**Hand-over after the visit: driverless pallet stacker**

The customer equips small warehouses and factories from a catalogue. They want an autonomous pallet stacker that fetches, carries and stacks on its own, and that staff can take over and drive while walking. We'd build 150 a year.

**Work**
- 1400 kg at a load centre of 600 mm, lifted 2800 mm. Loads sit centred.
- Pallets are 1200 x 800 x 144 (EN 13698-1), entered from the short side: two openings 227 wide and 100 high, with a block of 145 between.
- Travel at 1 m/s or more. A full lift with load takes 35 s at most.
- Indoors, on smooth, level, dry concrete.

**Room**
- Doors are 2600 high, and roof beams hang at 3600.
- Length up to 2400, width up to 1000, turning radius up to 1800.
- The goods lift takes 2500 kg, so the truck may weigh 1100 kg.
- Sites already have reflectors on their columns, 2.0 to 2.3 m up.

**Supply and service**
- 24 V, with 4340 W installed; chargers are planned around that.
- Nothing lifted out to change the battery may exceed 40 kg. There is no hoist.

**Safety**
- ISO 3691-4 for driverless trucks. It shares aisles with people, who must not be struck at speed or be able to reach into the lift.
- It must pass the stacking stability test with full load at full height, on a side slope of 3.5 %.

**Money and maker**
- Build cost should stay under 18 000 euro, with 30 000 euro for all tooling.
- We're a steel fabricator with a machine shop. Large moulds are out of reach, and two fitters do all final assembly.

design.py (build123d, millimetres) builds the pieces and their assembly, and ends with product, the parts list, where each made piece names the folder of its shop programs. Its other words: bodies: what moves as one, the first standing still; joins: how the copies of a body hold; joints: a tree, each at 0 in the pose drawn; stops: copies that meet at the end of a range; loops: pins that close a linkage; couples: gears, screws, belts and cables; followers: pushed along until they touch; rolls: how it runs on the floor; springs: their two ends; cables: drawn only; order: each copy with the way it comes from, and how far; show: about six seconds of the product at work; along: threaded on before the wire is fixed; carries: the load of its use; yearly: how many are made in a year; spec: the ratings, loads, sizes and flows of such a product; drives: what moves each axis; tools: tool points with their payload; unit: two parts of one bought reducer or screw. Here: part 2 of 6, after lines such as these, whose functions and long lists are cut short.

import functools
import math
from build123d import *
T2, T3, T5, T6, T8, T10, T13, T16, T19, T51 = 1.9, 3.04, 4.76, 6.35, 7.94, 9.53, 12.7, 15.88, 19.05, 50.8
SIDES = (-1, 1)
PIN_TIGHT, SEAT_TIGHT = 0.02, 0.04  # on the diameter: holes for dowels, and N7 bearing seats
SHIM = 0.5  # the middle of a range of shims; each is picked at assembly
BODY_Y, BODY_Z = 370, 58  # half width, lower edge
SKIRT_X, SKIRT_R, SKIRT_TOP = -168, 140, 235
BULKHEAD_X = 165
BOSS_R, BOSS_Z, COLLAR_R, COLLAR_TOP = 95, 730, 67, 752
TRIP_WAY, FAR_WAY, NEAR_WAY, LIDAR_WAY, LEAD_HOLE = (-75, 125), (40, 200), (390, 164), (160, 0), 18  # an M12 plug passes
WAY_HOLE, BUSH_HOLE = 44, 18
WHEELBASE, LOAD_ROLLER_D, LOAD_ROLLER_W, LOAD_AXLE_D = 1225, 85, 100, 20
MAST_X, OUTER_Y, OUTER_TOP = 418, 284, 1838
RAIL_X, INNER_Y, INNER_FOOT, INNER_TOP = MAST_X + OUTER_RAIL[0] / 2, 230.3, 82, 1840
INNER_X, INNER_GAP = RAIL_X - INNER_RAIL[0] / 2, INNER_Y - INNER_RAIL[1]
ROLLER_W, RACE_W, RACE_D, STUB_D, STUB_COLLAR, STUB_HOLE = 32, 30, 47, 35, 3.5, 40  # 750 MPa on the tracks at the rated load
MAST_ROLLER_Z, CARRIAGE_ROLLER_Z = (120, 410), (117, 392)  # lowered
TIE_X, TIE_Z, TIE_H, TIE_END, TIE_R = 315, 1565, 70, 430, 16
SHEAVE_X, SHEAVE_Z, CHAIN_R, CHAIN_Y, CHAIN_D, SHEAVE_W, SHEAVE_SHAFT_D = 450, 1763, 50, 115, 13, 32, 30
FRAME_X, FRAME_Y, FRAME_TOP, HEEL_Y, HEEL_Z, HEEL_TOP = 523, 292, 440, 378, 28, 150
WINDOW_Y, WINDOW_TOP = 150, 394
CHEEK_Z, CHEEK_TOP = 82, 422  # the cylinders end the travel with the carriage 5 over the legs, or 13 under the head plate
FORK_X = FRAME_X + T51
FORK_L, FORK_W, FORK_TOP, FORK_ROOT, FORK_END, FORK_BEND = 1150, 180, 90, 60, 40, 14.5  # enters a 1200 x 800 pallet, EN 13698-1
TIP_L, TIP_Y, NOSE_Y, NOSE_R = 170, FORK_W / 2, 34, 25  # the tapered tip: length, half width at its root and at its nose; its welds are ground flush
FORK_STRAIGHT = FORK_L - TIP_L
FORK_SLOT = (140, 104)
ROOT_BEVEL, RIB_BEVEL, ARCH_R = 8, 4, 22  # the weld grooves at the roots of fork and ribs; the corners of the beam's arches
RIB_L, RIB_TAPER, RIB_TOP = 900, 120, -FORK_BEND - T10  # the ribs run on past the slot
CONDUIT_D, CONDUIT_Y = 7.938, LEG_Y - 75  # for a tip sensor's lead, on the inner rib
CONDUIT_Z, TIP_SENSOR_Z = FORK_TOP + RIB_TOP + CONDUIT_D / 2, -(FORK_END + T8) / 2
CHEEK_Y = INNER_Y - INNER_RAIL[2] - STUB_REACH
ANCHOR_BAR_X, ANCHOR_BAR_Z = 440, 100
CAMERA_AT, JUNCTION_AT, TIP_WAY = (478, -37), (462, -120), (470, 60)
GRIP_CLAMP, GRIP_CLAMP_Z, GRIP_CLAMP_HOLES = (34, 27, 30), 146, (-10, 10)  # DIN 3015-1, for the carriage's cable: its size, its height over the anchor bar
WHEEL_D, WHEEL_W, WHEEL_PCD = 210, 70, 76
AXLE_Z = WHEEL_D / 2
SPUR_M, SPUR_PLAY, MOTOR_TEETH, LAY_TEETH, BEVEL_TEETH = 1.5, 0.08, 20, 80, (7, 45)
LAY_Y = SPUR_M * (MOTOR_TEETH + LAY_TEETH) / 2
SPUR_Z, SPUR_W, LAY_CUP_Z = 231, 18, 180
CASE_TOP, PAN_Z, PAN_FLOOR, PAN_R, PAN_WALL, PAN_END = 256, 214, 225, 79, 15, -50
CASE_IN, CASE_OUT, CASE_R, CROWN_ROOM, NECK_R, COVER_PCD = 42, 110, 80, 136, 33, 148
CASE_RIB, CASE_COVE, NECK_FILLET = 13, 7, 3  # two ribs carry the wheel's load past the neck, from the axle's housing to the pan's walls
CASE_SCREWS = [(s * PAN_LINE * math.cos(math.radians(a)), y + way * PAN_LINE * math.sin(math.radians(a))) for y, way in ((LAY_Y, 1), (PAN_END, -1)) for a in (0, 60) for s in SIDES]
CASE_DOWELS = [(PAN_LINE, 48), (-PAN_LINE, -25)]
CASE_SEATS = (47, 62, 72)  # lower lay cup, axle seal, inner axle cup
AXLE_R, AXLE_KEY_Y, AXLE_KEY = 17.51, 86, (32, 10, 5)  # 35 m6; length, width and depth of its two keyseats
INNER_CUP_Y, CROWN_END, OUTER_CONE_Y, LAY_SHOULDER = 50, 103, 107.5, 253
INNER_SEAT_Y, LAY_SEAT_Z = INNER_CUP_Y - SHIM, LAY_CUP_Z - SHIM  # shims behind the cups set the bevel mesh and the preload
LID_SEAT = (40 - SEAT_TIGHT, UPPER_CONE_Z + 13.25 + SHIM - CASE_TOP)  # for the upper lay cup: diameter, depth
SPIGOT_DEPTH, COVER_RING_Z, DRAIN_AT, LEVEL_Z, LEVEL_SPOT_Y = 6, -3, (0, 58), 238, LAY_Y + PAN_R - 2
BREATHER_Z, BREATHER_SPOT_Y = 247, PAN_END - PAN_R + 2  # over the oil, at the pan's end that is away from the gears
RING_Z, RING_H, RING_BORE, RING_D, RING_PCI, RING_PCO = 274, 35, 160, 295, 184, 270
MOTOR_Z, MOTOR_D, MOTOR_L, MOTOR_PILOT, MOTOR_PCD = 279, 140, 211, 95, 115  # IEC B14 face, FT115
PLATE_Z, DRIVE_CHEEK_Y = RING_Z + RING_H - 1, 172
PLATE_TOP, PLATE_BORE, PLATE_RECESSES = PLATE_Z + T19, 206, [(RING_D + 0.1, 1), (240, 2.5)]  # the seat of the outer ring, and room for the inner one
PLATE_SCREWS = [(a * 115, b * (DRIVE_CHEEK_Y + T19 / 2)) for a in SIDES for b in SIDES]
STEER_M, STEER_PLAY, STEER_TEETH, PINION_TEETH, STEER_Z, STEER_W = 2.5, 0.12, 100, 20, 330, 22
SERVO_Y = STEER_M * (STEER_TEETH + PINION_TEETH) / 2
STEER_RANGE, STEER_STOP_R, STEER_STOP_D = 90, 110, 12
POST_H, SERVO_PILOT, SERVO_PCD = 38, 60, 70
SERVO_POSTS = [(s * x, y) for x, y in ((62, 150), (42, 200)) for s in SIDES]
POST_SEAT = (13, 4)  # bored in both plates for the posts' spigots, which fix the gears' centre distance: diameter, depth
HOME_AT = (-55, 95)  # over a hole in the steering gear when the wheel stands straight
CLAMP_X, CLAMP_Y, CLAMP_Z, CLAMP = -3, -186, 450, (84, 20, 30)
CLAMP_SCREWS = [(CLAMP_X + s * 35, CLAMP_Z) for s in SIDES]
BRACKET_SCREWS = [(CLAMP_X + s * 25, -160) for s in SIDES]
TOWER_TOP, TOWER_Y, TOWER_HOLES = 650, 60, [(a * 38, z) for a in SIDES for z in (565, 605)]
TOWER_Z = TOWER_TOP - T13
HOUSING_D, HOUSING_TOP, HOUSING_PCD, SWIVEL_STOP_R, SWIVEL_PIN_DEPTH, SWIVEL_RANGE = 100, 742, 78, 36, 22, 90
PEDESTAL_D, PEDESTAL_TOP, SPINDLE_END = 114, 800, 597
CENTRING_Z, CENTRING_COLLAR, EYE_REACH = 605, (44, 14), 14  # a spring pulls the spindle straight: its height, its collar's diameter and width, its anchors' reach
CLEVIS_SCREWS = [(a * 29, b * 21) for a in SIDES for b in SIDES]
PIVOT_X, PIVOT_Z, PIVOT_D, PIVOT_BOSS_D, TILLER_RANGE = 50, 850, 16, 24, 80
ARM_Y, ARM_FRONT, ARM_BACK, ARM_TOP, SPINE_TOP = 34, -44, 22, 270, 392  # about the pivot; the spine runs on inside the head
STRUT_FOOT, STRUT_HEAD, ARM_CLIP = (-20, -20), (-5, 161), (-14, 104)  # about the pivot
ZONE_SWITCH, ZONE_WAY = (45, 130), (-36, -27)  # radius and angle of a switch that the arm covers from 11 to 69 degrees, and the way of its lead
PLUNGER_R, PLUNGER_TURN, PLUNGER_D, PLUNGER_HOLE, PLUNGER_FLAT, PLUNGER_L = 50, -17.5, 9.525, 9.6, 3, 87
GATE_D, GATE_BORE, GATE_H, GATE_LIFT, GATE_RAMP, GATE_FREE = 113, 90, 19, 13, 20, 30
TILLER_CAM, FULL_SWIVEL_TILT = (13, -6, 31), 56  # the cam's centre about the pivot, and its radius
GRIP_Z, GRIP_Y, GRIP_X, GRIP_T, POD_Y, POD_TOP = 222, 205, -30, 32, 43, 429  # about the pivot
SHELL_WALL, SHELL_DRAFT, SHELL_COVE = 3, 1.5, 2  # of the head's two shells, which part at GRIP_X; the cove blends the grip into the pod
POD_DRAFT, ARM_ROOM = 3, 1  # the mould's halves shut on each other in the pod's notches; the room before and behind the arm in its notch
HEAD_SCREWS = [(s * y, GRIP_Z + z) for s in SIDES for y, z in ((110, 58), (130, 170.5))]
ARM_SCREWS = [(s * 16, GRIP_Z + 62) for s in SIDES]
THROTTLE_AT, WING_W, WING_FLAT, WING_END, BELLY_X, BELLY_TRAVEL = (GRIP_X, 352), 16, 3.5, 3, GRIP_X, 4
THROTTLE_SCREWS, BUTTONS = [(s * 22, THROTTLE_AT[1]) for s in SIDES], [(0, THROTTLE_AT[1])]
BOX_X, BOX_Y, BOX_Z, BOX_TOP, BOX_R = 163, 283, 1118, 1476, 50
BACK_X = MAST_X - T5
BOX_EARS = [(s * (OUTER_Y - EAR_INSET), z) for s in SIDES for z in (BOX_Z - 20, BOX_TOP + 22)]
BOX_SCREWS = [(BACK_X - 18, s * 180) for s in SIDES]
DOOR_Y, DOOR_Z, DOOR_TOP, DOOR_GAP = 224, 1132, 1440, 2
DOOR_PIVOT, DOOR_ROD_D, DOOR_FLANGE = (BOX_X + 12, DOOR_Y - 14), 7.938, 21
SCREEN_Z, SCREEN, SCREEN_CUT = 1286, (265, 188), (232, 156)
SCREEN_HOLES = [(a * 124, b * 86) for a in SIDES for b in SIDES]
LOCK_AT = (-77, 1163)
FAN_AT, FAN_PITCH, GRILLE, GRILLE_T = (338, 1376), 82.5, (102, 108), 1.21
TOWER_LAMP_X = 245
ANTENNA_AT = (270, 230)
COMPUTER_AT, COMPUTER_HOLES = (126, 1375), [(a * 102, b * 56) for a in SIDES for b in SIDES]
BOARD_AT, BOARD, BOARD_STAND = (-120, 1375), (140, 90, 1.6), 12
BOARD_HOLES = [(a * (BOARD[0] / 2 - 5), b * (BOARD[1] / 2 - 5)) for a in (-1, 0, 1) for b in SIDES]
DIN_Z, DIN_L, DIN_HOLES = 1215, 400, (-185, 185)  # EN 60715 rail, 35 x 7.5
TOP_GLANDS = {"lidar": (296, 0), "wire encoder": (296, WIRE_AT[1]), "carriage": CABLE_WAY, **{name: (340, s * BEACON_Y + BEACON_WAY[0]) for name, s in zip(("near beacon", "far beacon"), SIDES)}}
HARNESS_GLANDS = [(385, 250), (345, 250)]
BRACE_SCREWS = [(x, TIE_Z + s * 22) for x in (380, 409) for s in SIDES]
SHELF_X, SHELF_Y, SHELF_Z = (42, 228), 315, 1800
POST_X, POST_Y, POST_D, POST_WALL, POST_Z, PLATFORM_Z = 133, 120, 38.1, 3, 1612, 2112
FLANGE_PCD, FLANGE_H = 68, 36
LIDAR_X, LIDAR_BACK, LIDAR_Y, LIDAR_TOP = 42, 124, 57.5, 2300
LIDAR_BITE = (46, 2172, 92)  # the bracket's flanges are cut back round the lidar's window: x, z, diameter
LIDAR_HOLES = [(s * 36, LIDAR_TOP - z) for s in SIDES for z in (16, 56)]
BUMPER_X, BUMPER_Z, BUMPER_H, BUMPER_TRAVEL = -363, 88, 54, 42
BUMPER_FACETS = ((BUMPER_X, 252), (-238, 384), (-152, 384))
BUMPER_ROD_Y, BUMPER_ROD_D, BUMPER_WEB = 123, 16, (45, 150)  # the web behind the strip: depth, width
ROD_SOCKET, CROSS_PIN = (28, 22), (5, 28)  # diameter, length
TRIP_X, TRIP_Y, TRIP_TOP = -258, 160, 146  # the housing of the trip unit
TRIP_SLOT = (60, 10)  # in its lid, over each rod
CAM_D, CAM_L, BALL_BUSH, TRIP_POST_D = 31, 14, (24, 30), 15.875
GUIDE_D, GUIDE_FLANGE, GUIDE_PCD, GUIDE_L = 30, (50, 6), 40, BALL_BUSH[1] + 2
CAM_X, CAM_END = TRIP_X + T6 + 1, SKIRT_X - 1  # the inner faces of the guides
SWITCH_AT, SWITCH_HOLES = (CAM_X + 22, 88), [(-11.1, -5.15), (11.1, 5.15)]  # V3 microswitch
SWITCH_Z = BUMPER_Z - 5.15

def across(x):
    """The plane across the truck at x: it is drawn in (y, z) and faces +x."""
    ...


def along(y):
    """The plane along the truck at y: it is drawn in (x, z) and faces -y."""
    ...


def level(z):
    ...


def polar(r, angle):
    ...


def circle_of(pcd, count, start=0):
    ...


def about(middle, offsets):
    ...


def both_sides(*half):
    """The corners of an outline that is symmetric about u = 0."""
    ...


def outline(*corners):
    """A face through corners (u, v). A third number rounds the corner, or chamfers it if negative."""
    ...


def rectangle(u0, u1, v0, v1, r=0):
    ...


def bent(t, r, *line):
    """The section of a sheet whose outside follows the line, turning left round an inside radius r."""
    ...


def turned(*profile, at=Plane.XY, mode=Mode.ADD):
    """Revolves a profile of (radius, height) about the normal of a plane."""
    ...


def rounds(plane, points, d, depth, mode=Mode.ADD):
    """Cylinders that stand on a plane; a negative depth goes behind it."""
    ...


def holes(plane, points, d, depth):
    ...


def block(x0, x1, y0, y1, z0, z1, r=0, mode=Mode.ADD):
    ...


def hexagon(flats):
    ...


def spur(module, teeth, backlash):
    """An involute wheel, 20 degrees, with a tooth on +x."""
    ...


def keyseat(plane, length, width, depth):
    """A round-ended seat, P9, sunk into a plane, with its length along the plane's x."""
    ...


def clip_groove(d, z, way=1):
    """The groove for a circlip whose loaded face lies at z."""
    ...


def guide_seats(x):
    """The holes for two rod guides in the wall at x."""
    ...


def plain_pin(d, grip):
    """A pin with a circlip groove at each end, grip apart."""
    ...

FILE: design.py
def make_carriage_frame():
    with BuildPart() as frame:
        extrude(across(0) * outline(*both_sides((WINDOW_Y, WINDOW_TOP, 12), (WINDOW_Y, HEEL_TOP), (FRAME_Y, HEEL_TOP), (FRAME_Y, FRAME_TOP, 6))), T19)
    return frame.part


def make_carriage_cheek():
    with BuildPart() as cheek:
        front, back = INNER_X + T10 + 1.5 - RAIL_X, FRAME_X - RAIL_X
        extrude(along(T19 / 2) * outline((front, CHEEK_Z, 15), (back, CHEEK_Z), (back, CHEEK_TOP), (front, CHEEK_TOP, 15)), T19)
        holes(along(T19 / 2), [(0, z) for z in CARRIAGE_ROLLER_Z], STUB_HOLE, T19)
    return cheek.part


def make_anchor_bar():
    with BuildPart() as bar:
        block(ANCHOR_BAR_X, FRAME_X, T19 - CHEEK_Y, CHEEK_Y - T19, 0, T19)
        holes(level(0), [(SHEAVE_X + CHAIN_R, s * CHAIN_Y) for s in SIDES], 17, T19)
        holes(level(0), [(x, y + s * 14) for x, y in (CAMERA_AT, JUNCTION_AT) for s in SIDES], 6.6, T19)
        holes(level(0), [TIP_WAY], BUSH_HOLE, T19)  # leads of the tip sensors
    return bar.part


def make_cable_post():  # carries the clamp of the carriage's cable, which hangs at x = 0
    low, top = GRIP_CLAMP_Z - GRIP_CLAMP[2] / 2, GRIP_CLAMP_Z + GRIP_CLAMP[2] / 2
    with BuildPart() as post:
        extrude(along(T6) * outline((5, 0), (25, 0), (25, top, 5), (-19, top, 5), (-19, low, 5), (5, low - 20, 10)), T6)
        holes(along(T6), [(x, GRIP_CLAMP_Z) for x in GRIP_CLAMP_HOLES], 6, T6)
    return post.part


def fork_depth(x):
    return FORK_ROOT + (FORK_END - FORK_ROOT) * x / FORK_STRAIGHT


def root_bevel(size, facets):
    """Grinds the end at x = 0 to 45 degrees. Each facet is a turn about x, and the height of the face that then looks up."""
    for turn, face in facets:
        wedge = along(FORK_W) * outline((0, face - size), (size + 1, face + 1), (0, face + 1))
        extrude(wedge.rotate(Axis.X, -turn), 2 * FORK_W, mode=Mode.SUBTRACT)


FORK_FACETS = [(turn, abs(polar(FORK_W / 2 + RIB_TOP, turn)[1]) + polar(RIB_TOP, turn)[0] - RIB_TOP) for turn in range(-90, 91, 45)]
RIB_FACETS = [(s * 90, T10 / 2) for s in SIDES]


def make_fork(bevelled=True):
    """Its root is welded right through to the beam, after the ribs; the weld's toes on top are ground."""
    half = FORK_W / 2
    with BuildPart() as fork:
        extrude(across(0) * bent(T10, FORK_BEND, (half, -FORK_ROOT), (half, 0), (-half, 0), (-half, -FORK_ROOT)), FORK_STRAIGHT)
        extrude(along(half) * outline((0, 0), (0, -FORK_ROOT), (FORK_STRAIGHT, -FORK_END), (FORK_STRAIGHT, 0)), FORK_W, mode=Mode.INTERSECT)
        over = WHEELBASE - FORK_X  # the load roller shows through when the fork is down
        block(over - FORK_SLOT[0] / 2, over + FORK_SLOT[0] / 2, -FORK_SLOT[1] / 2, FORK_SLOT[1] / 2, -T10, 0, FORK_SLOT[1] / 2, Mode.SUBTRACT)
        if bevelled:
            root_bevel(ROOT_BEVEL, FORK_FACETS)
    return fork.part


def make_fork_rib(bevelled=True):  # welded right through to the beam from both sides
    with BuildPart() as rib:
        end = -fork_depth(RIB_L)
        extrude(along(T10 / 2) * outline((0, RIB_TOP), (0, -FORK_ROOT), (RIB_L, end), (RIB_L, end + 10), (RIB_L - RIB_TAPER, RIB_TOP)), T10)
        if bevelled:
            root_bevel(RIB_BEVEL, RIB_FACETS)
    return rib.part


def make_fork_conduit():
    with BuildPart() as conduit:
        rounds(across(0), [(0, 0)], CONDUIT_D, RIB_L)
        holes(across(0), [(0, 0)], CONDUIT_D - 2, RIB_L)
    return conduit.part


NOSE_X = T6 * math.sin(math.atan2(TIP_Y - NOSE_Y, TIP_L - 2))  # the nose's square ends just reach the fork


def make_fork_tip():
    with BuildPart() as tip:
        extrude(level(-T8) * outline((0, -TIP_Y), (NOSE_X, -TIP_Y), (TIP_L, -NOSE_Y, NOSE_R + T6), (TIP_L, NOSE_Y, NOSE_R + T6), (NOSE_X, TIP_Y), (0, TIP_Y)), T8)
    return tip.part


def make_fork_nose():
    with BuildPart() as nose:
        extrude(level(-FORK_END) * bent(T6, NOSE_R, (NOSE_X, -TIP_Y), (TIP_L, -NOSE_Y), (TIP_L, NOSE_Y), (NOSE_X, TIP_Y)), FORK_END - T8)
        holes(across(TIP_L), [(0, TIP_SENSOR_Z)], 12, -T6)  # tip sensor, M12 x 1
    return nose.part


# ---------------------------------------------------------------- Drive unit

AXLE = Plane((0, 0, AXLE_Z), (1, 0, 0), (0, 1, 0))  # its normal is the wheel's axle


def pan_outline(r):
    return rectangle(-r, r, PAN_END - r, LAY_Y + r, r)


@functools.cache
def case_casting(stock=0):
    """The outside of the gear case, parted on x = 0, with stock on the faces that are milled."""
    draft = math.tan(math.radians(1.5))
    with BuildPart() as casting:
        lean, top = bool(stock) * PAN_R * draft, CASE_TOP + stock
        extrude(level(AXLE_Z) * pan_outline(PAN_R), CASE_TOP - AXLE_Z + 2 * stock)
        extrude(along(200) * outline((-2 * PAN_R, 0), (2 * PAN_R, 0), (2 * PAN_R, top - lean), (0, top + lean), (-2 * PAN_R, top - lean)), 400, mode=Mode.INTERSECT)
        ribs = [p for y in (CASE_IN, CASE_OUT - 0.5 - CASE_RIB) for p in ((y, PAN_Z, CASE_COVE), (y, AXLE_Z), (y + CASE_RIB, AXLE_Z), (y + CASE_RIB, PAN_Z, CASE_COVE))]
        with BuildPart(mode=Mode.INTERSECT):
            for s in SIDES:
                add(drafted(across(0) * outline((-200, PAN_Z), *ribs, (200, PAN_Z), (200, 300), (-200, 300)), Vector(s, 0, 0), PAN_R + 1, 1.5))
        with BuildPart():
            lean, out = CASE_R * draft, CASE_OUT + stock
            rounds(AXLE.offset(CASE_IN), [(0, 0)], 2 * CASE_R, CASE_OUT - CASE_IN + 2 * stock)
            extrude(outline((0, CASE_IN), (2 * CASE_R, CASE_IN + 2 * lean), (2 * CASE_R, out - bool(stock) * lean), (0, out + bool(stock) * lean), (-2 * CASE_R, out - bool(stock) * lean), (-2 * CASE_R, CASE_IN + 2 * lean)), CASE_TOP, mode=Mode.INTERSECT)
        rounds(level(AXLE_Z + 55), [(0, LAY_Y + 1)], 2 * NECK_R, PAN_FLOOR - AXLE_Z - 55)
        between_ribs = lambda p: CASE_IN + 3 < p.Y < CASE_OUT - 4 and p.Z < PAN_Z + 2 and abs(p.X) < 70
        fillet(casting.edges().filter_by(lambda edge: between_ribs(edge.center()) and edge.is_interior), NECK_FILLET)
    return casting.part


@functools.cache
def case_room(stock=0):
    """The oil room of the gear case, with stock in the bores."""
    lay, seal, cup = ((d - SEAT_TIGHT) / 2 - stock for d in CASE_SEATS)
    with BuildPart() as room:
        extrude(level(PAN_FLOOR) * pan_outline(PAN_R - PAN_WALL), CASE_TOP - PAN_FLOOR + 10 * stock)
        fillet(room.faces().sort_by(Axis.Z)[0].edges(), 4)
        turned((0, AXLE_Z + 50), (20, AXLE_Z + 50), (20, LAY_SEAT_Z + stock), (lay, LAY_SEAT_Z + stock), (lay, PAN_FLOOR + 1), (0, PAN_FLOOR + 1), at=Plane((0, LAY_Y, 0)))
        turned((0, CASE_IN - 1 - 10 * stock), (seal, CASE_IN - 1 - 10 * stock), (seal, INNER_SEAT_Y + stock), (cup, INNER_SEAT_Y + stock), (cup, 66), (44, 66, 2), (44, 56, 4), (CROWN_ROOM / 2 - 2, 56, 4),
               (CROWN_ROOM / 2 - 2, CASE_OUT - SPIGOT_DEPTH + stock), (CROWN_ROOM / 2 - stock * 0.9, CASE_OUT - SPIGOT_DEPTH + stock), (CROWN_ROOM / 2 - stock * 0.9, CASE_OUT + 1 + 10 * stock), (0, CASE_OUT + 1 + 10 * stock), at=AXLE)
    return room.part


def make_gear_case():
    with BuildPart() as case:
        add(case_casting())
        add(case_room(), mode=Mode.SUBTRACT)
        holes(level(CASE_TOP), CASE_SCREWS, 8, -22)
        holes(level(CASE_TOP), CASE_DOWELS, 6 - PIN_TIGHT, -12)
        holes(AXLE.offset(CASE_OUT), circle_of(COVER_PCD, 6), 6, -18)
        turned((0, 0), (CROWN_ROOM / 2 + 0.8, 0), (CROWN_ROOM / 2, -0.8), (0, -0.8), at=AXLE.offset(CASE_OUT), mode=Mode.SUBTRACT)  # leads the O-ring in
        holes(along(LEVEL_SPOT_Y), [(0, LEVEL_Z)], 16, -3)
        holes(along(LEVEL_SPOT_Y), [(0, LEVEL_Z)], 10, PAN_WALL + 1)  # filler and level plug, M10 x 1
        holes(along(BREATHER_SPOT_Y), [(0, BREATHER_Z)], 14, 3)
        holes(along(BREATHER_SPOT_Y), [(0, BREATHER_Z)], 8, -PAN_WALL)  # breather valve, M8 x 1
    return case.part


def make_case_cover():
    with BuildPart() as cover:
        cup, seat, spigot, r = OUTER_CONE_Y + 16.25 + SHIM - CASE_OUT, (52 - SEAT_TIGHT) / 2, 0.2 - SPIGOT_DEPTH, CROWN_ROOM / 2 - 0.03
        groove = [(r, COVER_RING_Z - 1.3), (CROWN_ROOM / 2 - 1.6, COVER_RING_Z - 1.3), (CROWN_ROOM / 2 - 1.6, COVER_RING_Z + 1.3), (r, COVER_RING_Z + 1.3)]  # squeezes a cord of 2 by a fifth
        turned((seat, spigot, -0.6), (r, spigot, -0.4), *groove, (r, 0), (CASE_R, 0), (CASE_R, 8, -1), (34, 8), (34, 20, -2), (0, 20), (0, cup + 1.5), (22, cup + 1.5), (22, cup), (seat, cup))
        holes(level(0), circle_of(COVER_PCD, 6), 6.6, 8)
        holes(level(spigot), [DRAIN_AT], 10, 8 - spigot)  # drain plug, M10 x 1
    return cover.part


def make_case_lid():
    """Closes the gear case, carries the motor and sits in the slewing ring."""
    seat, top = RING_Z - CASE_TOP, MOTOR_Z - CASE_TOP
    with BuildPart() as lid:
        turned((17.5, 0, -0.6), (LAY_Y + PAN_R, 0, -1), (LAY_Y + PAN_R, seat - 2, -1), (105, seat - 2), (105, seat), (RING_BORE / 2 - 0.02, seat), (RING_BORE / 2 - 0.02, top, -0.8), (MOTOR_PILOT / 2, top, -0.5), (MOTOR_PILOT / 2, top - 4), (13, top - 4), (13, 7), (17.5, 7))
        holes(level(0), [(0, LAY_Y)], *LID_SEAT)
        holes(level(0), [(0, LAY_Y)], 32, LID_SEAT[1] + 1)
        holes(level(0), circle_of(MOTOR_PCD, 4, 45), 9, top)
        holes(level(0), circle_of(MOTOR_PCD, 4, 45), 14.5, 9)
        holes(level(0), CASE_SCREWS, 9, seat)
        holes(level(7), CASE_SCREWS, 14, seat - 7)
        holes(level(0), CASE_DOWELS, 6.03, 10)
        holes(level(0), circle_of(RING_PCI, 6), 8, seat)
    return lid.part


def make_wheel_axle():
    with BuildPart() as axle:
        turned((0, 22), (25, 22, -1), (25, 28), (50, 28, -0.5), (50, 39, -1), (20, 39), (20, INNER_CUP_Y + 0.5, -1), (AXLE_R, INNER_CUP_Y + 0.5), (AXLE_R, OUTER_CONE_Y, -0.6), (12.515, OUTER_CONE_Y), (12.515, OUTER_CONE_Y + 15, -0.8), (0, OUTER_CONE_Y + 15))
        clip_groove(35, CROWN_END)
        holes(level(28), circle_of(WHEEL_PCD, 5), 10, 11)
        for s in SIDES:
            keyseat(Plane((s * AXLE_R, 0, AXLE_KEY_Y), (0, 0, 1), (s, 0, 0)), *AXLE_KEY)
    return axle.part


KEYWAY = {14: (5, 9.3), 20: (6, 12.8), 35: (10, 20.8)}  # DIN 6885, by shaft: width, reach from the axis


def chamfered_bore(d, z0, z1):
    turned((0, z0), (d / 2 + 0.5, z0), (d / 2, z0 + 0.5), (d / 2, z1 - 0.5), (d / 2 + 0.5, z1), (0, z1), mode=Mode.SUBTRACT)


def keyed_bore(d, z0, z1):
    """A bore with its keyway on +x."""
    width, reach = KEYWAY[round(d)]
    chamfered_bore(d, z0, z1)
    block(0, reach, -width / 2, width / 2, z0, z1, mode=Mode.SUBTRACT)


def make_motor_pinion():
    with BuildPart() as pinion:
        extrude(spur(SPUR_M, MOTOR_TEETH, SPUR_PLAY), SPUR_W + 2)
        keyed_bore(14, 0, SPUR_W + 2)
    return pinion.part


def make_lay_gear():
    with BuildPart() as gear:
        hub = LAY_CUP_Z + 15.25 - SPUR_Z
        extrude(spur(SPUR_M, LAY_TEETH, SPUR_PLAY), SPUR_W)
        turned((0, hub), (15, hub, -0.5), (15, hub + 4), (17, hub + 6), (17, 0), (0, 0))
        keyed_bore(20, hub, SPUR_W)
    return gear.part


def make_steering_gear():
    with BuildPart() as gear:
        hub = RING_Z + RING_H - STEER_Z
        extrude(spur(STEER_M, STEER_TEETH, STEER_PLAY), STEER_W)
        turned((0, hub - 4), (RING_BORE / 2 - 0.02, hub - 4, -0.8), (RING_BORE / 2 - 0.02, hub), (101, hub, -0.5), (101, 0), (0, 0))
        chamfered_bore(MOTOR_D + 6, hub - 4, STEER_W)
        holes(level(hub), circle_of(RING_PCI, 6), 9, STEER_W - hub)
        holes(level(hub), circle_of(RING_PCI, 6, 30), 11, STEER_W - hub)
        holes(level(0), [(0, -STEER_STOP_R)], STEER_STOP_D - PIN_TIGHT, STEER_W)
        holes(level(0), [HOME_AT], 11, STEER_W)
    return gear.part


def make_steering_pinion():
    with BuildPart() as pinion:
        extrude(spur(STEER_M, PINION_TEETH, STEER_PLAY), STEER_W + 2)
        keyed_bore(20, 0, STEER_W + 2)
    return pinion.part


def make_drive_plate():
    with BuildPart() as plate:
        side = DRIVE_CHEEK_Y + T19 + 4
        extrude(outline((-138, -side, 12), (BULKHEAD_X - 6, -side, 12), (BULKHEAD_X - 6, side, 12), (70, side, 12), (56, 218, 12), (-56, 218, 12), (-70, side, 12), (-138, side, 12), (-156, 70, 60), (-156, -70, 60)), T19)
        holes(level(0), [(0, 0)], PLATE_BORE, T19)
        with BuildPart(mode=Mode.SUBTRACT):  # the way of the stop pin, 3 degrees past the range
            rounds(level(0), [(0, 0)], 2 * STEER_STOP_R + STEER_STOP_D + 6, T19)
            end = 3 + math.degrees(math.asin(STEER_STOP_D / 2 / STEER_STOP_R)) + STEER_RANGE - 90
            extrude(outline((0, 0), polar(200, end), (0, 200), polar(200, 180 - end)), T19, mode=Mode.SUBTRACT)
        for d, depth in PLATE_RECESSES:
            holes(level(0), [(0, 0)], d, depth)
        holes(level(0), circle_of(RING_PCO, 12, 15), 10, T19)
        holes(level(0), PLATE_SCREWS, 13.5, T19)
        holes(level(0), SERVO_POSTS, 8, T19)
        holes(level(T19), SERVO_POSTS, POST_SEAT[0], -POST_SEAT[1])
        holes(level(0), BRACKET_SCREWS, 6, T19)
        holes(level(0), [(0, SERVO_Y)], 26, T19)
    return plate.part


def make_servo_post():
    with BuildPart() as post:
        r, spigot = POST_SEAT[0] / 2 - 0.025, POST_SEAT[1] - 0.5
        turned((4.5, -spigot), (r, -spigot, -0.5), (r, 0), (9, 0, -0.5), (9, POST_H, -0.5), (r, POST_H), (r, POST_H + spigot, -0.5), (4.5, POST_H + spigot))
    return post.part


def make_servo_plate():
    with BuildPart() as plate:
        extrude(outline((-76, 82, 14), (-35, 82, 10), (-20, 104, 10), (76, 104, 14), (76, 165, 14), (50, 216, 14), (-50, 216, 14), (-76, 165, 14)), T10)
        holes(level(0), [(0, SERVO_Y)], SERVO_PILOT, T10)
        holes(level(0), about((0, SERVO_Y), circle_of(SERVO_PCD, 4, 45)), 5.5, T10)
        holes(level(0), SERVO_POSTS, 9, T10)
        holes(level(0), SERVO_POSTS, *POST_SEAT)
        holes(level(0), [HOME_AT], 12, T10)  # M12 x 1
    return plate.part


def make_cable_bracket():
    back = CLAMP_Y - CLAMP[1] / 2 - T5
    with BuildPart() as bracket:
        extrude(across(CLAMP_X - CLAMP[0] / 2) * bent(T5, T5, (back, CLAMP_Z + CLAMP[2] / 2), (back, PLATE_TOP), (BRACKET_SCREWS[0][1] + 12, PLATE_TOP)), CLAMP[0])
        holes(level(PLATE_TOP), BRACKET_SCREWS, 6.6, T5)
        holes(along(back), CLAMP_SCREWS, 6, -T5)
    return bracket.part

# ---------------------------------------------------------------- Tiller

def make_tiller_tower():
    with BuildPart() as tower:
        extrude(along(TOWER_Y) * bent(T13, 22, (BULKHEAD_X, TOWER_HOLES[0][1] - 20), (BULKHEAD_X, TOWER_TOP), (-56, TOWER_TOP)), 2 * TOWER_Y)
        extrude(outline((-56, -TOWER_Y, 40), (BULKHEAD_X, -TOWER_Y), (BULKHEAD_X, TOWER_Y), (-56, TOWER_Y, 40)), TOWER_TOP, mode=Mode.INTERSECT)
        holes(across(BULKHEAD_X), TOWER_HOLES, 11, -T13)
        holes(across(BULKHEAD_X), [(0, CENTRING_Z)], 6, -T13)
        holes(level(TOWER_Z), [(0, 0)], 40, T13)
        holes(level(TOWER_Z), circle_of(HOUSING_PCD, 4, 45), 9, T13)
        holes(level(TOWER_Z), circle_of(HOUSING_PCD, 2), 4, T13)
    return tower.part


def swivel_stops():
    past = 2 * math.degrees(math.asin(5 / SWIVEL_STOP_R))
    return [polar(SWIVEL_STOP_R, 180 + s * (SWIVEL_RANGE + past)) for s in SIDES]


GATE_TURN, GATE_PIN = PLUNGER_TURN - 45, (6, 20)  # a gate's notch lies between its x and its y
PLUNGER_AT = polar(PLUNGER_R, PLUNGER_TURN)


def gate_pin_place(turn, z):
    """On the gate's outside, opposite the notch, looking in."""
    return Plane((*polar(-GATE_D / 2, turn), z), z_dir=(*polar(1, turn), 0))


def make_tiller_housing():  # seats for two 6006, and a spigot for the gate
    height, seat, spigot = HOUSING_TOP - TOWER_TOP, (55 - PIN_TIGHT) / 2, GATE_BORE / 2 - 0.05
    with BuildPart() as housing:
        turned((seat, 0, -0.6), (HOUSING_D / 2, 0, -1), (HOUSING_D / 2, height - GATE_H, -0.5), (spigot, height - GATE_H), (spigot, height, -1), (seat, height, -0.6), (seat, height - 13), (24, height - 13), (24, 17), (seat, 17))
        holes(level(0), circle_of(HOUSING_PCD, 4, 45), 8, 24)
        holes(level(height), swivel_stops(), 10 - PIN_TIGHT, -SWIVEL_PIN_DEPTH)
        holes(gate_pin_place(PLUNGER_TURN, height - GATE_H / 2), [(0, 0)], GATE_PIN[0] + 0.1, GATE_PIN[1] + 1)
    return housing.part


def gate_notch():
    """Half the notch, as seen along the radius that lies 45 degrees from its middle: a ramp, and the floor."""
    foot, floor, rise = polar(PLUNGER_R, 45 - GATE_FREE)[1] - PLUNGER_FLAT / 2, GATE_H - GATE_LIFT, GATE_LIFT + 2
    return [(foot - rise / math.tan(math.radians(GATE_RAMP)), floor + rise), (foot, floor, 10), (GATE_D / 2, floor)]


NOTCH_DEPTH = 30


def make_swivel_gate(notched=True):
    with BuildPart() as gate:
        turned((GATE_BORE / 2, 0, -0.8), (GATE_D / 2, 0, -0.5), (GATE_D / 2, GATE_H, -0.5), (GATE_BORE / 2, GATE_H, -0.5))
        holes(gate_pin_place(45, GATE_H / 2), [(0, 0)], GATE_PIN[0] - PIN_TIGHT, GATE_PIN[1])
        for plane, depth in ((across(GATE_D / 2), -NOTCH_DEPTH), (along(GATE_D / 2), NOTCH_DEPTH)) if notched else ():
            extrude(plane * outline(*gate_notch(), (GATE_D / 2, GATE_H + 2)), depth, mode=Mode.SUBTRACT)
    return gate.part


def make_swivel_plunger():  # its lower cone lies on the gate's ramps
    r, flat = PLUNGER_D / 2, PLUNGER_FLAT / 2
    low, high = ((r - flat) * math.tan(math.radians(angle)) for angle in (GATE_RAMP, 30))
    with BuildPart() as plunger:
        turned((0, 0), (flat, 0), (r, low), (r, PLUNGER_L - high), (flat, PLUNGER_L), (0, PLUNGER_L))
    return plunger.part


def make_tiller_cam():  # sits on the pivot's boss, and is welded to the arm's back
    *centre, r = TILLER_CAM
    with BuildPart() as cam:
        rounds(along(T10 / 2), [centre], 2 * r, T10)
        block(ARM_BACK - T3, 2 * r, -T10, T10, -2 * r, r, mode=Mode.SUBTRACT)
        holes(along(T10 / 2), [(0, 0)], PIVOT_BOSS_D + 0.2, T10)
    return cam.part


def make_tiller_spindle():
    lower = TOWER_TOP + 4 - HOUSING_TOP  # under the lower bearing
    neck, top, end = COLLAR_TOP + 1 - HOUSING_TOP, PEDESTAL_TOP - HOUSING_TOP, SPINDLE_END - HOUSING_TOP
    with BuildPart() as spindle:
        turned((7, end), (12.5, end, -0.8), (12.5, lower - 6), (15.008, lower - 6, -0.6), (15.008, 0), (18, 0), (18, neck), (PEDESTAL_D / 2, neck, -1), (PEDESTAL_D / 2, top, -0.5), (7, top))
        clip_groove(30, lower, -1)
        holes(level(top), CLEVIS_SCREWS, 8, -24)
        holes(level(neck), [(-SWIVEL_STOP_R, 0)], 10 - PIN_TIGHT, SWIVEL_PIN_DEPTH)
        holes(level(neck), [PLUNGER_AT], PLUNGER_HOLE, top - neck)
    return spindle.part


def make_spindle_collar():  # tapped for its set screw and the spring's anchor
    r, half = CENTRING_COLLAR[0] / 2, CENTRING_COLLAR[1] / 2
    with BuildPart() as collar:
        turned((12.55, -half, -0.5), (r, -half, -0.5), (r, half, -0.5), (12.55, half, -0.5))
        holes(across(-r), [(0, 0)], 6, 2 * r)
    return collar.part


CENTRING_X = (CENTRING_COLLAR[0] / 2 + EYE_REACH, BULKHEAD_X - T13 - EYE_REACH)  # the eyes of the two anchors
CENTRING_SPRING = (18, 2, CENTRING_X[1] - CENTRING_X[0])  # outside, wire, fitted length


def make_centring_spring():
    return coil(*CENTRING_SPRING)


def make_clevis_base():
    with BuildPart() as base:
        rounds(level(0), [(0, 0)], PEDESTAL_D, T10)
        holes(level(0), [(0, 0)], BUSH_HOLE, T10)
        holes(level(0), CLEVIS_SCREWS, 9, T10)
        (x, y), r = PLUNGER_AT, PLUNGER_D / 2 + 1
        block(x - r, PEDESTAL_D, y - r, y + r, 0, T10, r, Mode.SUBTRACT)  # the plunger's way
    return base.part


def tilted(point, angle):
    """Where a point of the arm lies, about the pivot, with the tiller lowered by the angle."""
    return tuple(Vector(*point).rotate(Axis.Z, angle))[:2]


TILLER_STOPS = [(ARM_BACK + 5, 34), tilted((-ARM_BACK - 5, 52), TILLER_RANGE)]


def make_clevis_cheek():
    foot = PEDESTAL_TOP + T10 - PIVOT_Z
    with BuildPart() as cheek:
        extrude(along(T10 / 2) * outline((-85, foot), (54, foot, 4), (54, 28, 35), (20, 60, 35), (-32, 50, 45), (-72, 0, 60)), T10)
        holes(along(T10 / 2), [(0, 0)], PIVOT_D, T10)
        holes(along(T10 / 2), TILLER_STOPS, 10 - PIN_TIGHT, T10)
    return cheek.part


def make_switch_cheek():
    """The far cheek: it holds the brake-zone switch."""
    with BuildPart() as cheek:
        add(make_clevis_cheek())
        holes(along(T10 / 2), [polar(*ZONE_SWITCH)], 12, T10)  # M12 x 1
        holes(along(T10 / 2), [ZONE_WAY], 10, T10)
    return cheek.part


def make_strut_lug():
    with BuildPart() as lug:
        foot = PEDESTAL_TOP + T10 - PIVOT_Z - STRUT_FOOT[1]
        extrude(along(T5 / 2) * outline((-9, foot), (9, foot), (9, 9, 9), (-9, 9, 9)), T5)
        holes(along(T5 / 2), [(0, 0)], 6 - PIN_TIGHT, T5)
    return lug.part


def make_tiller_arm():
    with BuildPart() as arm:
        extrude(level(-ARM_BACK) * bent(T3, T3, (ARM_FRONT + T3, -ARM_Y), (ARM_BACK, -ARM_Y), (ARM_BACK, ARM_Y), (ARM_FRONT + T3, ARM_Y)), SPINE_TOP + ARM_BACK)
        extrude(along(ARM_Y) * outline((ARM_BACK, -ARM_BACK), (ARM_BACK, SPINE_TOP), (0, SPINE_TOP, 5), (0, ARM_TOP + 28, 10), (-28, ARM_TOP, 10), (ARM_FRONT + T3, ARM_TOP), (ARM_FRONT + T3, 108), (-ARM_BACK, 78, 20), (-ARM_BACK, -ARM_BACK, 20)), 2 * ARM_Y, mode=Mode.INTERSECT)
        holes(along(ARM_Y), [(0, 0)], PIVOT_BOSS_D, 2 * ARM_Y)
        holes(along(ARM_Y), [STRUT_HEAD], 6 - PIN_TIGHT, 2 * ARM_Y)
        holes(along(ARM_Y), [ARM_CLIP], 4.8, T3)
        for points, d in ((ARM_SCREWS, 6.4), (THROTTLE_SCREWS, 4.5), (BUTTONS, 15)):
            holes(across(ARM_BACK), points, d, -T3)
    return arm.part


def make_arm_front():
    with BuildPart() as front:
        extrude(across(ARM_FRONT) * rectangle(-ARM_Y, ARM_Y, 108, ARM_TOP, 1.5), T3)
    return front.part


def make_pivot_boss():
    with BuildPart() as boss:
        turned((9, -ARM_Y, -0.5), (PIVOT_BOSS_D / 2 - 0.05, -ARM_Y, -0.5), (PIVOT_BOSS_D / 2 - 0.05, ARM_Y, -0.5), (9, ARM_Y, -0.5))
    return boss.part


def make_pivot_pin():
    return plain_pin(PIVOT_D, 2 * (ARM_Y + 1.2 + T10) + 0.3)


MODULE = (-44, ARM_BACK - T3, 30, 310, 388)  # the throttle unit about the pivot: x from and to, half width, z from and to


POD_BACK = ARM_BACK + 6


@functools.cache
def head_form(s, inset=0):
    """One side of the tiller's head as a solid, its skin moved in by inset: a loop grip and a pod for the controls. s is -1 for the front."""
    parting, way = across(GRIP_X), Vector(s, 0, 0)
    loop = outline(*both_sides((50, GRIP_Z + 2, 30), (150, GRIP_Z + 42, 130), (GRIP_Y + 4, GRIP_Z + 118, 68), (GRIP_Y - 14, GRIP_Z + 184, 42)))
    window = outline(*both_sides((148, GRIP_Z + 82, 25), (GRIP_Y - 27, GRIP_Z + 124, 40), (GRIP_Y - 37, GRIP_Z + 157, 18)))
    grown = lambda face, by: parting * (Face(face.outer_wire().offset_2d(by)) if by else face)
    with BuildPart() as form:
        with BuildPart() as grip:
            add(drafted(grown(loop, -inset), way, GRIP_T / 2 - inset, SHELL_DRAFT))
            add(drafted(grown(window, inset), way, GRIP_T / 2, -SHELL_DRAFT), mode=Mode.SUBTRACT)
            fillet(grip.faces().sort_by(Axis.X)[-(s > 0)].edges(), 11 - inset)
        with BuildPart() as pod:
            add(drafted(parting * rectangle(inset - POD_Y, POD_Y - inset, GRIP_Z + inset, POD_TOP - inset, 12 - inset), way, POD_BACK - GRIP_X - inset, POD_DRAFT))
            belly = outline((ARM_FRONT - 3, GRIP_Z - 10), (-74, GRIP_Z + 70, 60), (-72, POD_TOP + 10), (POD_BACK + 10, POD_TOP + 10), (POD_BACK + 10, GRIP_Z - 10))
            extrude(along(2 * POD_Y) * (Face(belly.outer_wire().offset_2d(-inset)) if inset else belly), 4 * POD_Y, dir=(0, -1, 0), mode=Mode.INTERSECT)
            crown = pod.faces().filter_by(lambda f: f.normal_at().dot(way) > 0.5)
            fillet([e for f in crown for e in f.edges() if sum(e.is_same(o) for g in crown for o in g.edges()) == 1], 9 - inset)
        skins = grip.part.shell(), pod.part.shell()
        roots = [e for e in form.edges() if abs(e.center().X - GRIP_X) > 0.01 and all(skin.distance_to(e @ 0.5) < 1e-3 for skin in skins)]
        fillet(roots, SHELL_COVE + inset)
    return form.part


def drafted(face, way, depth, angle):
    """A prism along a way whose sides lean in by an angle."""
    prism = Solid.extrude(face, way * depth)
    return prism.draft(prism.faces().filter_by(lambda f: abs(f.normal_at().dot(way)) < 0.01), Plane(face.center(), z_dir=way), angle)


def posts(plane, points, d, depth, mode=Mode.ADD):
    """Cones that stand on a plane with the diameter d, and widen by the shells' draft; a negative depth goes behind it."""
    for u, v in points:
        turned((0, 0), (d / 2, 0), (d / 2 + abs(depth) * math.tan(math.radians(SHELL_DRAFT)), depth), (0, depth), at=Plane(plane.from_local_coords((u, v, 0)), plane.x_dir, plane.z_dir), mode=mode)


def head_shell(s):
    """The wall, with the notches for arm, throttle shaft and belly button."""
    with BuildPart() as shell:
        add(head_form(s))
        add(head_form(s, SHELL_WALL), mode=Mode.SUBTRACT)
        depth = ARM_BACK - GRIP_X if s > 0 else GRIP_X - ARM_FRONT
        for z0, z1, half, deep in ((GRIP_Z - 1, GRIP_Z + 12, ARM_Y + 1, depth + ARM_ROOM), (POD_TOP - 8, POD_TOP + 1, 12.4, 12.3)):
            extrude(level(z0) * outline((GRIP_X, -half), (GRIP_X + s * deep, deep / 80 - half), (GRIP_X + s * deep, half - deep / 80), (GRIP_X, half)), z1 - z0, dir=(0, 0, 1), mode=Mode.SUBTRACT)
        holes(along(POD_Y), [THROTTLE_AT], 10.6, 2 * POD_Y)
    return shell.part


def make_head_front():
    with BuildPart() as shell:
        add(head_shell(-1))
        posts(across(GRIP_X), HEAD_SCREWS, 7, 2 - GRIP_T / 2)
        holes(across(GRIP_X), HEAD_SCREWS, 2.7, 3 - GRIP_T / 2)
    return shell.part


def head_wells():
    with BuildPart() as wells:
        posts(across(GRIP_X + SHELL_WALL), HEAD_SCREWS, 7.4, GRIP_T / 2)
    return wells.part


def make_head_back():
    with BuildPart() as shell:
        add(head_shell(1))
        posts(across(GRIP_X), HEAD_SCREWS, 11.6, GRIP_T / 2 - 2)
        add(head_wells(), mode=Mode.SUBTRACT)
        holes(across(GRIP_X), HEAD_SCREWS, 3.9, SHELL_WALL)
        for points, d in ((ARM_SCREWS, 5.5), (THROTTLE_SCREWS, 4.5)):
            posts(across(ARM_BACK), points, d + 5, POD_BACK - ARM_BACK - 2)
            holes(across(POD_BACK), points, d, ARM_BACK - POD_BACK)
        holes(across(POD_BACK), BUTTONS, 15, -SHELL_WALL)
    return shell.part


BELLY_SEAT = -SHELL_WALL - 4  # the underside of the button's flange


def make_belly_button():
    roof = 17 * math.tan(math.radians(POD_DRAFT))
    with BuildPart() as button:
        for inset, mode in ((0, Mode.ADD), (2, Mode.SUBTRACT)):
            with BuildPart(mode=mode) as dome:
                half = POD_Y + 1 - inset
                extrude(along(half) * outline((inset - 46, BELLY_TRAVEL), (44 - inset, BELLY_TRAVEL), (38 - inset, 46 - inset, 24 - inset), (-12, 54 - inset, 60 - inset), (inset - 48, 40 - inset, 22 - inset)), 2 * half)
                fillet([e for f in dome.faces().filter_by(Axis.Y) for e in f.edges() if e.center().Z > BELLY_TRAVEL + 1], 18 - inset)
        block(-12, 12, -12, 12, BELLY_SEAT, 50)
        extrude(along(17) * outline((17, BELLY_SEAT), (17, -SHELL_WALL - roof), (0, -SHELL_WALL), (-17, -SHELL_WALL - roof), (-17, BELLY_SEAT)), 34)
        holes(along(12), [(0, z) for z in (18, 37)], 16, 24)
        rounds(level(BELLY_SEAT), [(0, 0)], 9, MODULE[4] + BELLY_TRAVEL - 8 - POD_TOP - BELLY_SEAT)  # guides the spring and works the switch
    return button.part


def make_throttle_wing():
    with BuildPart() as wing:
        extrude(along(WING_W / 2) * outline((-13, -13, 9), (28, -7, 5), (28, 7, 5), (-13, 13, 9)), WING_W)
        with BuildSketch(along(WING_W / 2 - WING_END)):  # a blind bore with a flat
            Circle(5.1)
            with Locations((WING_FLAT + 0.1, 0)):
                Rectangle(4, 10, align=(Align.MIN, Align.CENTER), mode=Mode.SUBTRACT)
        extrude(amount=WING_W, mode=Mode.SUBTRACT)
        holes(along(WING_W / 2), [(0, 0)], 4.5, WING_END)
    return wing.part


def coil(outer, wire, length):
    with BuildPart() as spring:
        rounds(level(0), [(0, 0)], outer, length)
        holes(level(0), [(0, 0)], outer - 2 * wire, length)
    return spring.part


BELLY_SPRING = (12.5, 1, POD_TOP + BELLY_SEAT - MODULE[4])  # outside, wire, fitted length


def make_belly_spring():
    return coil(*BELLY_SPRING)


# ---------------------------------------------------------------- Bumper

def make_bumper_strip():
    with BuildPart() as strip:
        extrude(level(-BUMPER_H / 2) * bent(T10, 15, *reversed(BUMPER_FACETS), *((x, -y) for x, y in BUMPER_FACETS)), BUMPER_H)
    return strip.part


def make_bumper_web():
    with BuildPart() as web:
        depth, half = BUMPER_WEB[0], BUMPER_WEB[1] / 2
        extrude(level(-T3) * outline((0, -half), (depth, -half, 6), (depth, half, 6), (0, half)), T3)
    return web.part


def make_rod_socket():
    (d, length), bore = ROD_SOCKET, BUMPER_ROD_D / 2 + 0.05
    with BuildPart() as socket:
        turned((bore, 0, -0.5), (d / 2, 0, -1), (d / 2, length, -0.5), (bore, length, -0.5))
        holes(across(-d / 2), [(0, length / 2)], CROSS_PIN[0] - PIN_TIGHT, d)
    return socket.part


ROD_X = BUMPER_X + T10
CROSS_PIN_XS = (ROD_X + ROD_SOCKET[1] / 2, CAM_X + CAM_L / 2)


def make_bumper_rod(stock=0):
    """With stock for the grinding wheel, if any."""
    with BuildPart() as rod:
        r, length = BUMPER_ROD_D / 2 + stock, CAM_END + GUIDE_L - ROD_X
        turned((0, 0), (r, 0, -1 - stock), (r, length, -1 - stock), (0, length))
        holes(across(-r), [(0, x - ROD_X) for x in CROSS_PIN_XS], CROSS_PIN[0] + 0.1, 2 * r)
    return rod.part


CAM_NOSE = CAM_END - BUMPER_TRAVEL - CAM_X
BUMPER_SPRING = (25, 2, CAM_END - CAM_X - CAM_L)  # outside, wire, fitted length


def make_bumper_cam():  # holds the switch closed; its nose guides the spring and ends the travel
    bore = BUMPER_ROD_D / 2 + 0.05
    with BuildPart() as cam:
        turned((bore, 0, -0.5), (CAM_D / 2, 0, -2.5), (CAM_D / 2, CAM_L, -0.5), (10.2, CAM_L), (10.2, CAM_NOSE, -0.3), (bore, CAM_NOSE, -0.3))
        holes(across(-CAM_D / 2), [(0, CAM_L / 2)], CROSS_PIN[0] - PIN_TIGHT, CAM_D)
    return cam.part


def make_bumper_spring():
    return coil(*BUMPER_SPRING)


TRIP_LID_SCREWS = [((TRIP_X + SKIRT_X) / 2, s * 48) for s in SIDES]
GUIDE_SPIGOT = CAM_X - TRIP_X


def make_rod_guide():
    """Its flange lies on z = 0; a ball bush is pressed in against the lip of its spigot."""
    (flange, thick), r, lip, seat = GUIDE_FLANGE, GUIDE_D / 2, BUMPER_ROD_D / 2 + 0.4, (BALL_BUSH[0] - PIN_TIGHT) / 2
    low, top = -GUIDE_SPIGOT, GUIDE_L - GUIDE_SPIGOT
    with BuildPart() as guide:
        turned((lip, low), (r, low, -0.5), (r, 0), (flange / 2, 0, -0.5), (flange / 2, thick, -0.5), (r, thick), (r, top, -1), (seat, top, -0.5), (seat, top - BALL_BUSH[1]), (lip, top - BALL_BUSH[1]))
        holes(level(0), circle_of(GUIDE_PCD, 3), 6, thick)
    return guide.part


def make_trip_housing():
    with BuildPart() as housing:
        extrude(level(BODY_Z) * bent(T6, 8, (SKIRT_X, TRIP_Y), (TRIP_X, TRIP_Y), (TRIP_X, -TRIP_Y), (SKIRT_X, -TRIP_Y)), TRIP_TOP - BODY_Z)
        guide_seats(TRIP_X)
    return housing.part


def switch_seats():
    """Each switch lies on a side face with its roller on a cam."""
    return [Pos(SWITCH_AT[0], s * SWITCH_AT[1], BUMPER_Z) * Rot(90 - 90 * s, 0, 0) for s in SIDES]


def switch_screws():
    return [(SWITCH_AT[0] + u, s * (SWITCH_AT[1] + v)) for s in SIDES for u, v in SWITCH_HOLES]


def make_switch_shelf():
    with BuildPart() as shelf:
        block(TRIP_X + T6, SKIRT_X, -SWITCH_AT[1] - 12, SWITCH_AT[1] + 12, -T6, 0)
        holes(level(0), switch_screws(), 3, -T6)
    return shelf.part


def make_trip_post():  # carries the lid's screw
    with BuildPart() as post:
        rounds(level(0), [(0, 0)], TRIP_POST_D, TRIP_TOP - SWITCH_Z)
        holes(level(TRIP_TOP - SWITCH_Z), [(0, 0)], 6, -16)
    return post.part


def make_trip_lid():
    with BuildPart() as lid:
        block(TRIP_X - 4, SKIRT_X - 1, -TRIP_Y - 8, TRIP_Y + 8, 0, T5, 8)
        holes(level(0), TRIP_LID_SCREWS, 6.6, T5)
        with BuildSketch():
            with Locations(*(((TRIP_X + SKIRT_X) / 2, s * BUMPER_ROD_Y) for s in SIDES)):
                SlotOverall(*TRIP_SLOT)
        extrude(amount=T5, mode=Mode.SUBTRACT)
    return lid.part


# ---------------------------------------------------------------- Control box

def make_box_shell():
    with BuildPart() as shell:
        extrude(level(BOX_Z) * bent(T2, BOX_R - T2, (BACK_X, BOX_Y), (BOX_X, BOX_Y), (BOX_X, -BOX_Y), (BACK_X, -BOX_Y)), BOX_TOP - BOX_Z)
        extrude(across(BOX_X) * rectangle(-DOOR_Y, DOOR_Y, DOOR_Z, DOOR_TOP, 2), T2, mode=Mode.SUBTRACT)
        holes(along(-BOX_Y), [FAN_AT], 89, -T2)
        holes(along(-BOX_Y), about(FAN_AT, circle_of(FAN_PITCH * math.sqrt(2), 4, 45)), 4.5, -T2)
    return shell.part


def box_end():
    y, r = BOX_Y - T2, BOX_R - T2
    return outline((BOX_X + T2, -y, r), (BACK_X, -y), (BACK_X, y), (BOX_X + T2, y, r))


def make_box_top():
    with BuildPart() as top:
        extrude(box_end(), T2)
        holes(level(0), BOX_SCREWS, 5.5, T2)
        holes(level(0), [DOOR_PIVOT], 8.2, T2)
        holes(level(0), [(TOWER_LAMP_X, 0), ANTENNA_AT], 22.3, T2)
        holes(level(0), TOP_GLANDS.values(), 16.2, T2)
    return top.part


def make_box_bottom():
    with BuildPart() as bottom:
        extrude(box_end(), T2)
        holes(level(0), BOX_SCREWS, 5.5, T2)
        holes(level(0), [DOOR_PIVOT], 4.5, T2)
        holes(level(0), HARNESS_GLANDS, 20.2, T2)
        with BuildSketch():  # air inlet
            with Locations((290, 110)), GridLocations(0, 12, 1, 9):
                SlotOverall(90, 5)
        extrude(amount=T2, mode=Mode.SUBTRACT)
    return bottom.part


def make_box_back():
    low, high, flange, ear = BOX_Z + T2, BOX_TOP - T2, 205, BOX_EARS[-1]
    with BuildPart() as back:
        extrude(along(flange) * bent(T5, T5, (BACK_X - 30, low), (MAST_X, low), (MAST_X, high), (BACK_X - 30, high)), 2 * flange)
        for s in SIDES:  # wings with the ears, set off from the flanges by a relief
            wing = [(flange, low + 14), (flange + 6, low + 14), (flange + 6, low), (ear[0] - 22, low), (ear[0] - 14, BOX_EARS[0][1] - 12, 5), (ear[0] + 10, BOX_EARS[0][1] - 12, 5),
                    (ear[0] + 10, ear[1] + 12, 5), (ear[0] - 14, ear[1] + 12, 5), (ear[0] - 22, high), (flange + 6, high), (flange + 6, high - 14), (flange, high - 14)]
            extrude(across(BACK_X) * outline(*((s * y, *rest) for y, *rest in wing)), T5)
        holes(across(BACK_X), BOX_EARS, 6.6, T5)
        holes(level(low), BOX_SCREWS, 5, high - low)
        holes(across(BACK_X), about(COMPUTER_AT, COMPUTER_HOLES) + [(y, DIN_Z) for y in DIN_HOLES], 4, T5)
        holes(across(BACK_X), about(BOARD_AT, BOARD_HOLES), 4.2, T5)
    return back.part


def make_box_door():
    y, low, high = DOOR_Y - DOOR_GAP, DOOR_Z + DOOR_GAP, DOOR_TOP - DOOR_GAP
    with BuildPart() as door:
        extrude(along(y) * bent(T2, T2, (BOX_X + DOOR_FLANGE, high), (BOX_X, high), (BOX_X, low), (BOX_X + DOOR_FLANGE, low)), 2 * y)
        holes(level(low), [DOOR_PIVOT], 8.2, high - low)
        extrude(across(BOX_X) * rectangle(-SCREEN_CUT[0] / 2, SCREEN_CUT[0] / 2, SCREEN_Z - SCREEN_CUT[1] / 2, SCREEN_Z + SCREEN_CUT[1] / 2, 2), T2, mode=Mode.SUBTRACT)
        holes(across(BOX_X), about((0, SCREEN_Z), SCREEN_HOLES), 4.5, T2)
        holes(across(BOX_X), [LOCK_AT], 19.2, T2)
    return door.part


def make_door_rod():
    with BuildPart() as rod:
        rounds(level(0), [(0, 0)], DOOR_ROD_D, BOX_TOP - BOX_Z - T2)
        holes(level(0), [(0, 0)], 4, 13)
    return rod.part


def make_door_spacer():
    with BuildPart() as spacer:
        height = DOOR_Z + DOOR_GAP - BOX_Z - T2
        turned((4.1, 0), (7, 0, -0.3), (7, height, -0.3), (4.1, height))
    return spacer.part


def make_door_keeper():  # the door shuts against it and the lock's cam turns behind it
    with BuildPart() as keeper:
        extrude(across(0) * rectangle(-25, 25, 0, 28, 2), T3)
    return keeper.part


def make_fan_grille():
    with BuildPart() as grille:
        extrude(rectangle(-GRILLE[0] / 2, GRILLE[0] / 2, -GRILLE[1] / 2, GRILLE[1] / 2, 5), GRILLE_T)
        holes(level(0), [(0, 0), *circle_of(27, 6), *circle_of(54, 12), *circle_of(81, 18)], 9, GRILLE_T)
        holes(level(0), circle_of(FAN_PITCH * math.sqrt(2), 4, 45), 4.5, GRILLE_T)
    return grille.part


def make_io_board():
    with BuildPart() as board:
        block(-BOARD[0] / 2, BOARD[0] / 2, -BOARD[1] / 2, BOARD[1] / 2, 0, BOARD[2])
        holes(level(0), BOARD_HOLES, 3.2, BOARD[2])
    return board.part


# ---------------------------------------------------------------- Lidar tower

def make_shelf_brace():
    with BuildPart() as brace:
        low = TIE_Z - TIE_H / 2
        extrude(along(T6 / 2) * outline((150, SHELF_Z), (366, TIE_Z + 14, 15), (366, low, 4), (422, low, 4), (422, TIE_Z + 36, 15), (224, SHELF_Z)), T6)
        holes(along(T6 / 2), BRACE_SCREWS, 9, T6)
    return brace.part


def flange_holes():
    return [p for s in SIDES for p in about((POST_X, s * POST_Y), circle_of(FLANGE_PCD, 3, 60))]


def make_shelf():
    with BuildPart() as shelf:
        extrude(outline((SHELF_X[0], -SHELF_Y, 45), (SHELF_X[1], -SHELF_Y, 4), (SHELF_X[1], SHELF_Y, 4), (SHELF_X[0], SHELF_Y, 45)), T6)
        holes(level(0), [(POST_X, s * POST_Y) for s in SIDES], POST_D + 1, T6)
        holes(level(0), flange_holes(), 6.6, T6)
    return shelf.part


def make_lidar_post():
    with BuildPart() as post:
        rounds(level(0), [(0, 0)], POST_D, PLATFORM_Z - POST_Z)
        holes(level(0), [(0, 0)], POST_D - 2 * POST_WALL, PLATFORM_Z - POST_Z)
    return post.part


def make_post_flange():
    with BuildPart() as flange:
        turned((POST_D / 2 + 0.05, 0, -0.6), (42, 0, -0.5), (42, -12, -1), (29, -12), (29, -FLANGE_H, -1), (POST_D / 2 + 0.05, -FLANGE_H, -0.6))
        holes(level(0), circle_of(FLANGE_PCD, 3, 60), 6, -12)
        holes(across(0), [(0, -24)], 8, 30)
    return flange.part


def make_lidar_platform():
    with BuildPart() as platform:
        extrude(rectangle(52, 190, -POST_Y - 52, POST_Y + 52, 18), T6)
        holes(level(0), flange_holes(), 6.6, T6)
        holes(level(0), [LIDAR_WAY], LEAD_HOLE, T6)
    return platform.part


def make_lidar_bracket():
    with BuildPart() as bracket:
        y, back = LIDAR_Y + 2 + T3, LIDAR_BACK + T3
        extrude(level(PLATFORM_Z + T6) * bent(T3, T3, (56, -y), (back, -y), (back, y), (56, y)), LIDAR_TOP - PLATFORM_Z - T6)
        holes(along(y), [LIDAR_BITE[:2]], LIDAR_BITE[2], 2 * y)
        holes(across(LIDAR_BACK), LIDAR_HOLES, 6.6, T3)
        holes(across(LIDAR_BACK), [(0, LIDAR_TOP - 36)], 24, T3)
    return bracket.part


# ---------------------------------------------------------------- Standard parts

SCREW_HEAD = {3: (5.5, 2.5), 4: (7, 3), 5: (8.5, 4), 6: (10, 5), 8: (13, 6), 10: (16, 8), 12: (18, 10)}  # ISO 4762: head, key
BUTTON_HEAD = {3: (5.7, 1.65, 2), 4: (7.6, 2.2, 2.5), 5: (9.5, 2.75, 3), 6: (10.5, 3.3, 4), 8: (14, 4.4, 5)}  # ISO 7380: head, height, key
NUT = {4: (7, 3.2), 6: (10, 5.2), 16: (24, 14.8)}  # ISO 4032: flats, height
# ISO 355: bore, outside, width in all, of cone, of cup, corner; roller's diameter, number, raceway angle, roller's lean, apex, from there to the roller
TAPER = {30203: (17, 40, 13.25, 12, 11, 1, 5.4, 14, 13.134, 11.054, -66.056, 74.325), 30204: (20, 47, 15.25, 14, 12, 1, 6.3, 14, 13.134, 11.067, -77.809, 87.262),
         30205: (25, 52, 16.25, 15, 13, 1, 6.3, 16, 13.856, 11.921, -82.886, 93.196), 30207: (35, 72, 18.25, 17, 15, 1.5, 8.7, 17, 13.856, 11.931, -117.359, 129.395)}


@functools.cache
def cap_screw(d, length):
    with BuildPart() as screw:
        turned((0, -length), (d / 2, -length, -0.5), (d / 2, 0), (SCREW_HEAD[d][0] / 2, 0), (SCREW_HEAD[d][0] / 2, d, -0.1 * d), (0, d))
        extrude(level(d) * hexagon(SCREW_HEAD[d][1]), -0.55 * d, mode=Mode.SUBTRACT)
    return screw.part


@functools.cache
def button_screw(d, length):
    head, height, key = BUTTON_HEAD[d]
    with BuildPart() as screw:
        turned((0, -length), (d / 2, -length, -0.5), (d / 2, 0), (head / 2, 0), (head / 2, 0.3 * height), (0.7 * key, height), (0, height))
        extrude(level(height) * hexagon(key), -0.6 * height, mode=Mode.SUBTRACT)
    return screw.part


@functools.cache
def set_screw(d, length):
    with BuildPart() as screw:
        turned((0, -length), (d / 2, -length, -0.15 * d), (d / 2, 0, -0.4), (0, 0))
        extrude(hexagon(d / 2), -0.4 * length, mode=Mode.SUBTRACT)
    return screw.part


def make_rod_screw():  # ISO 10642 M12 x 35
    with BuildPart() as screw:
        turned((0, -35), (6, -35, -0.8), (6, -7.44), (13.44, 0), (0, 0))
        extrude(hexagon(8), -4.5, mode=Mode.SUBTRACT)
    return screw.part
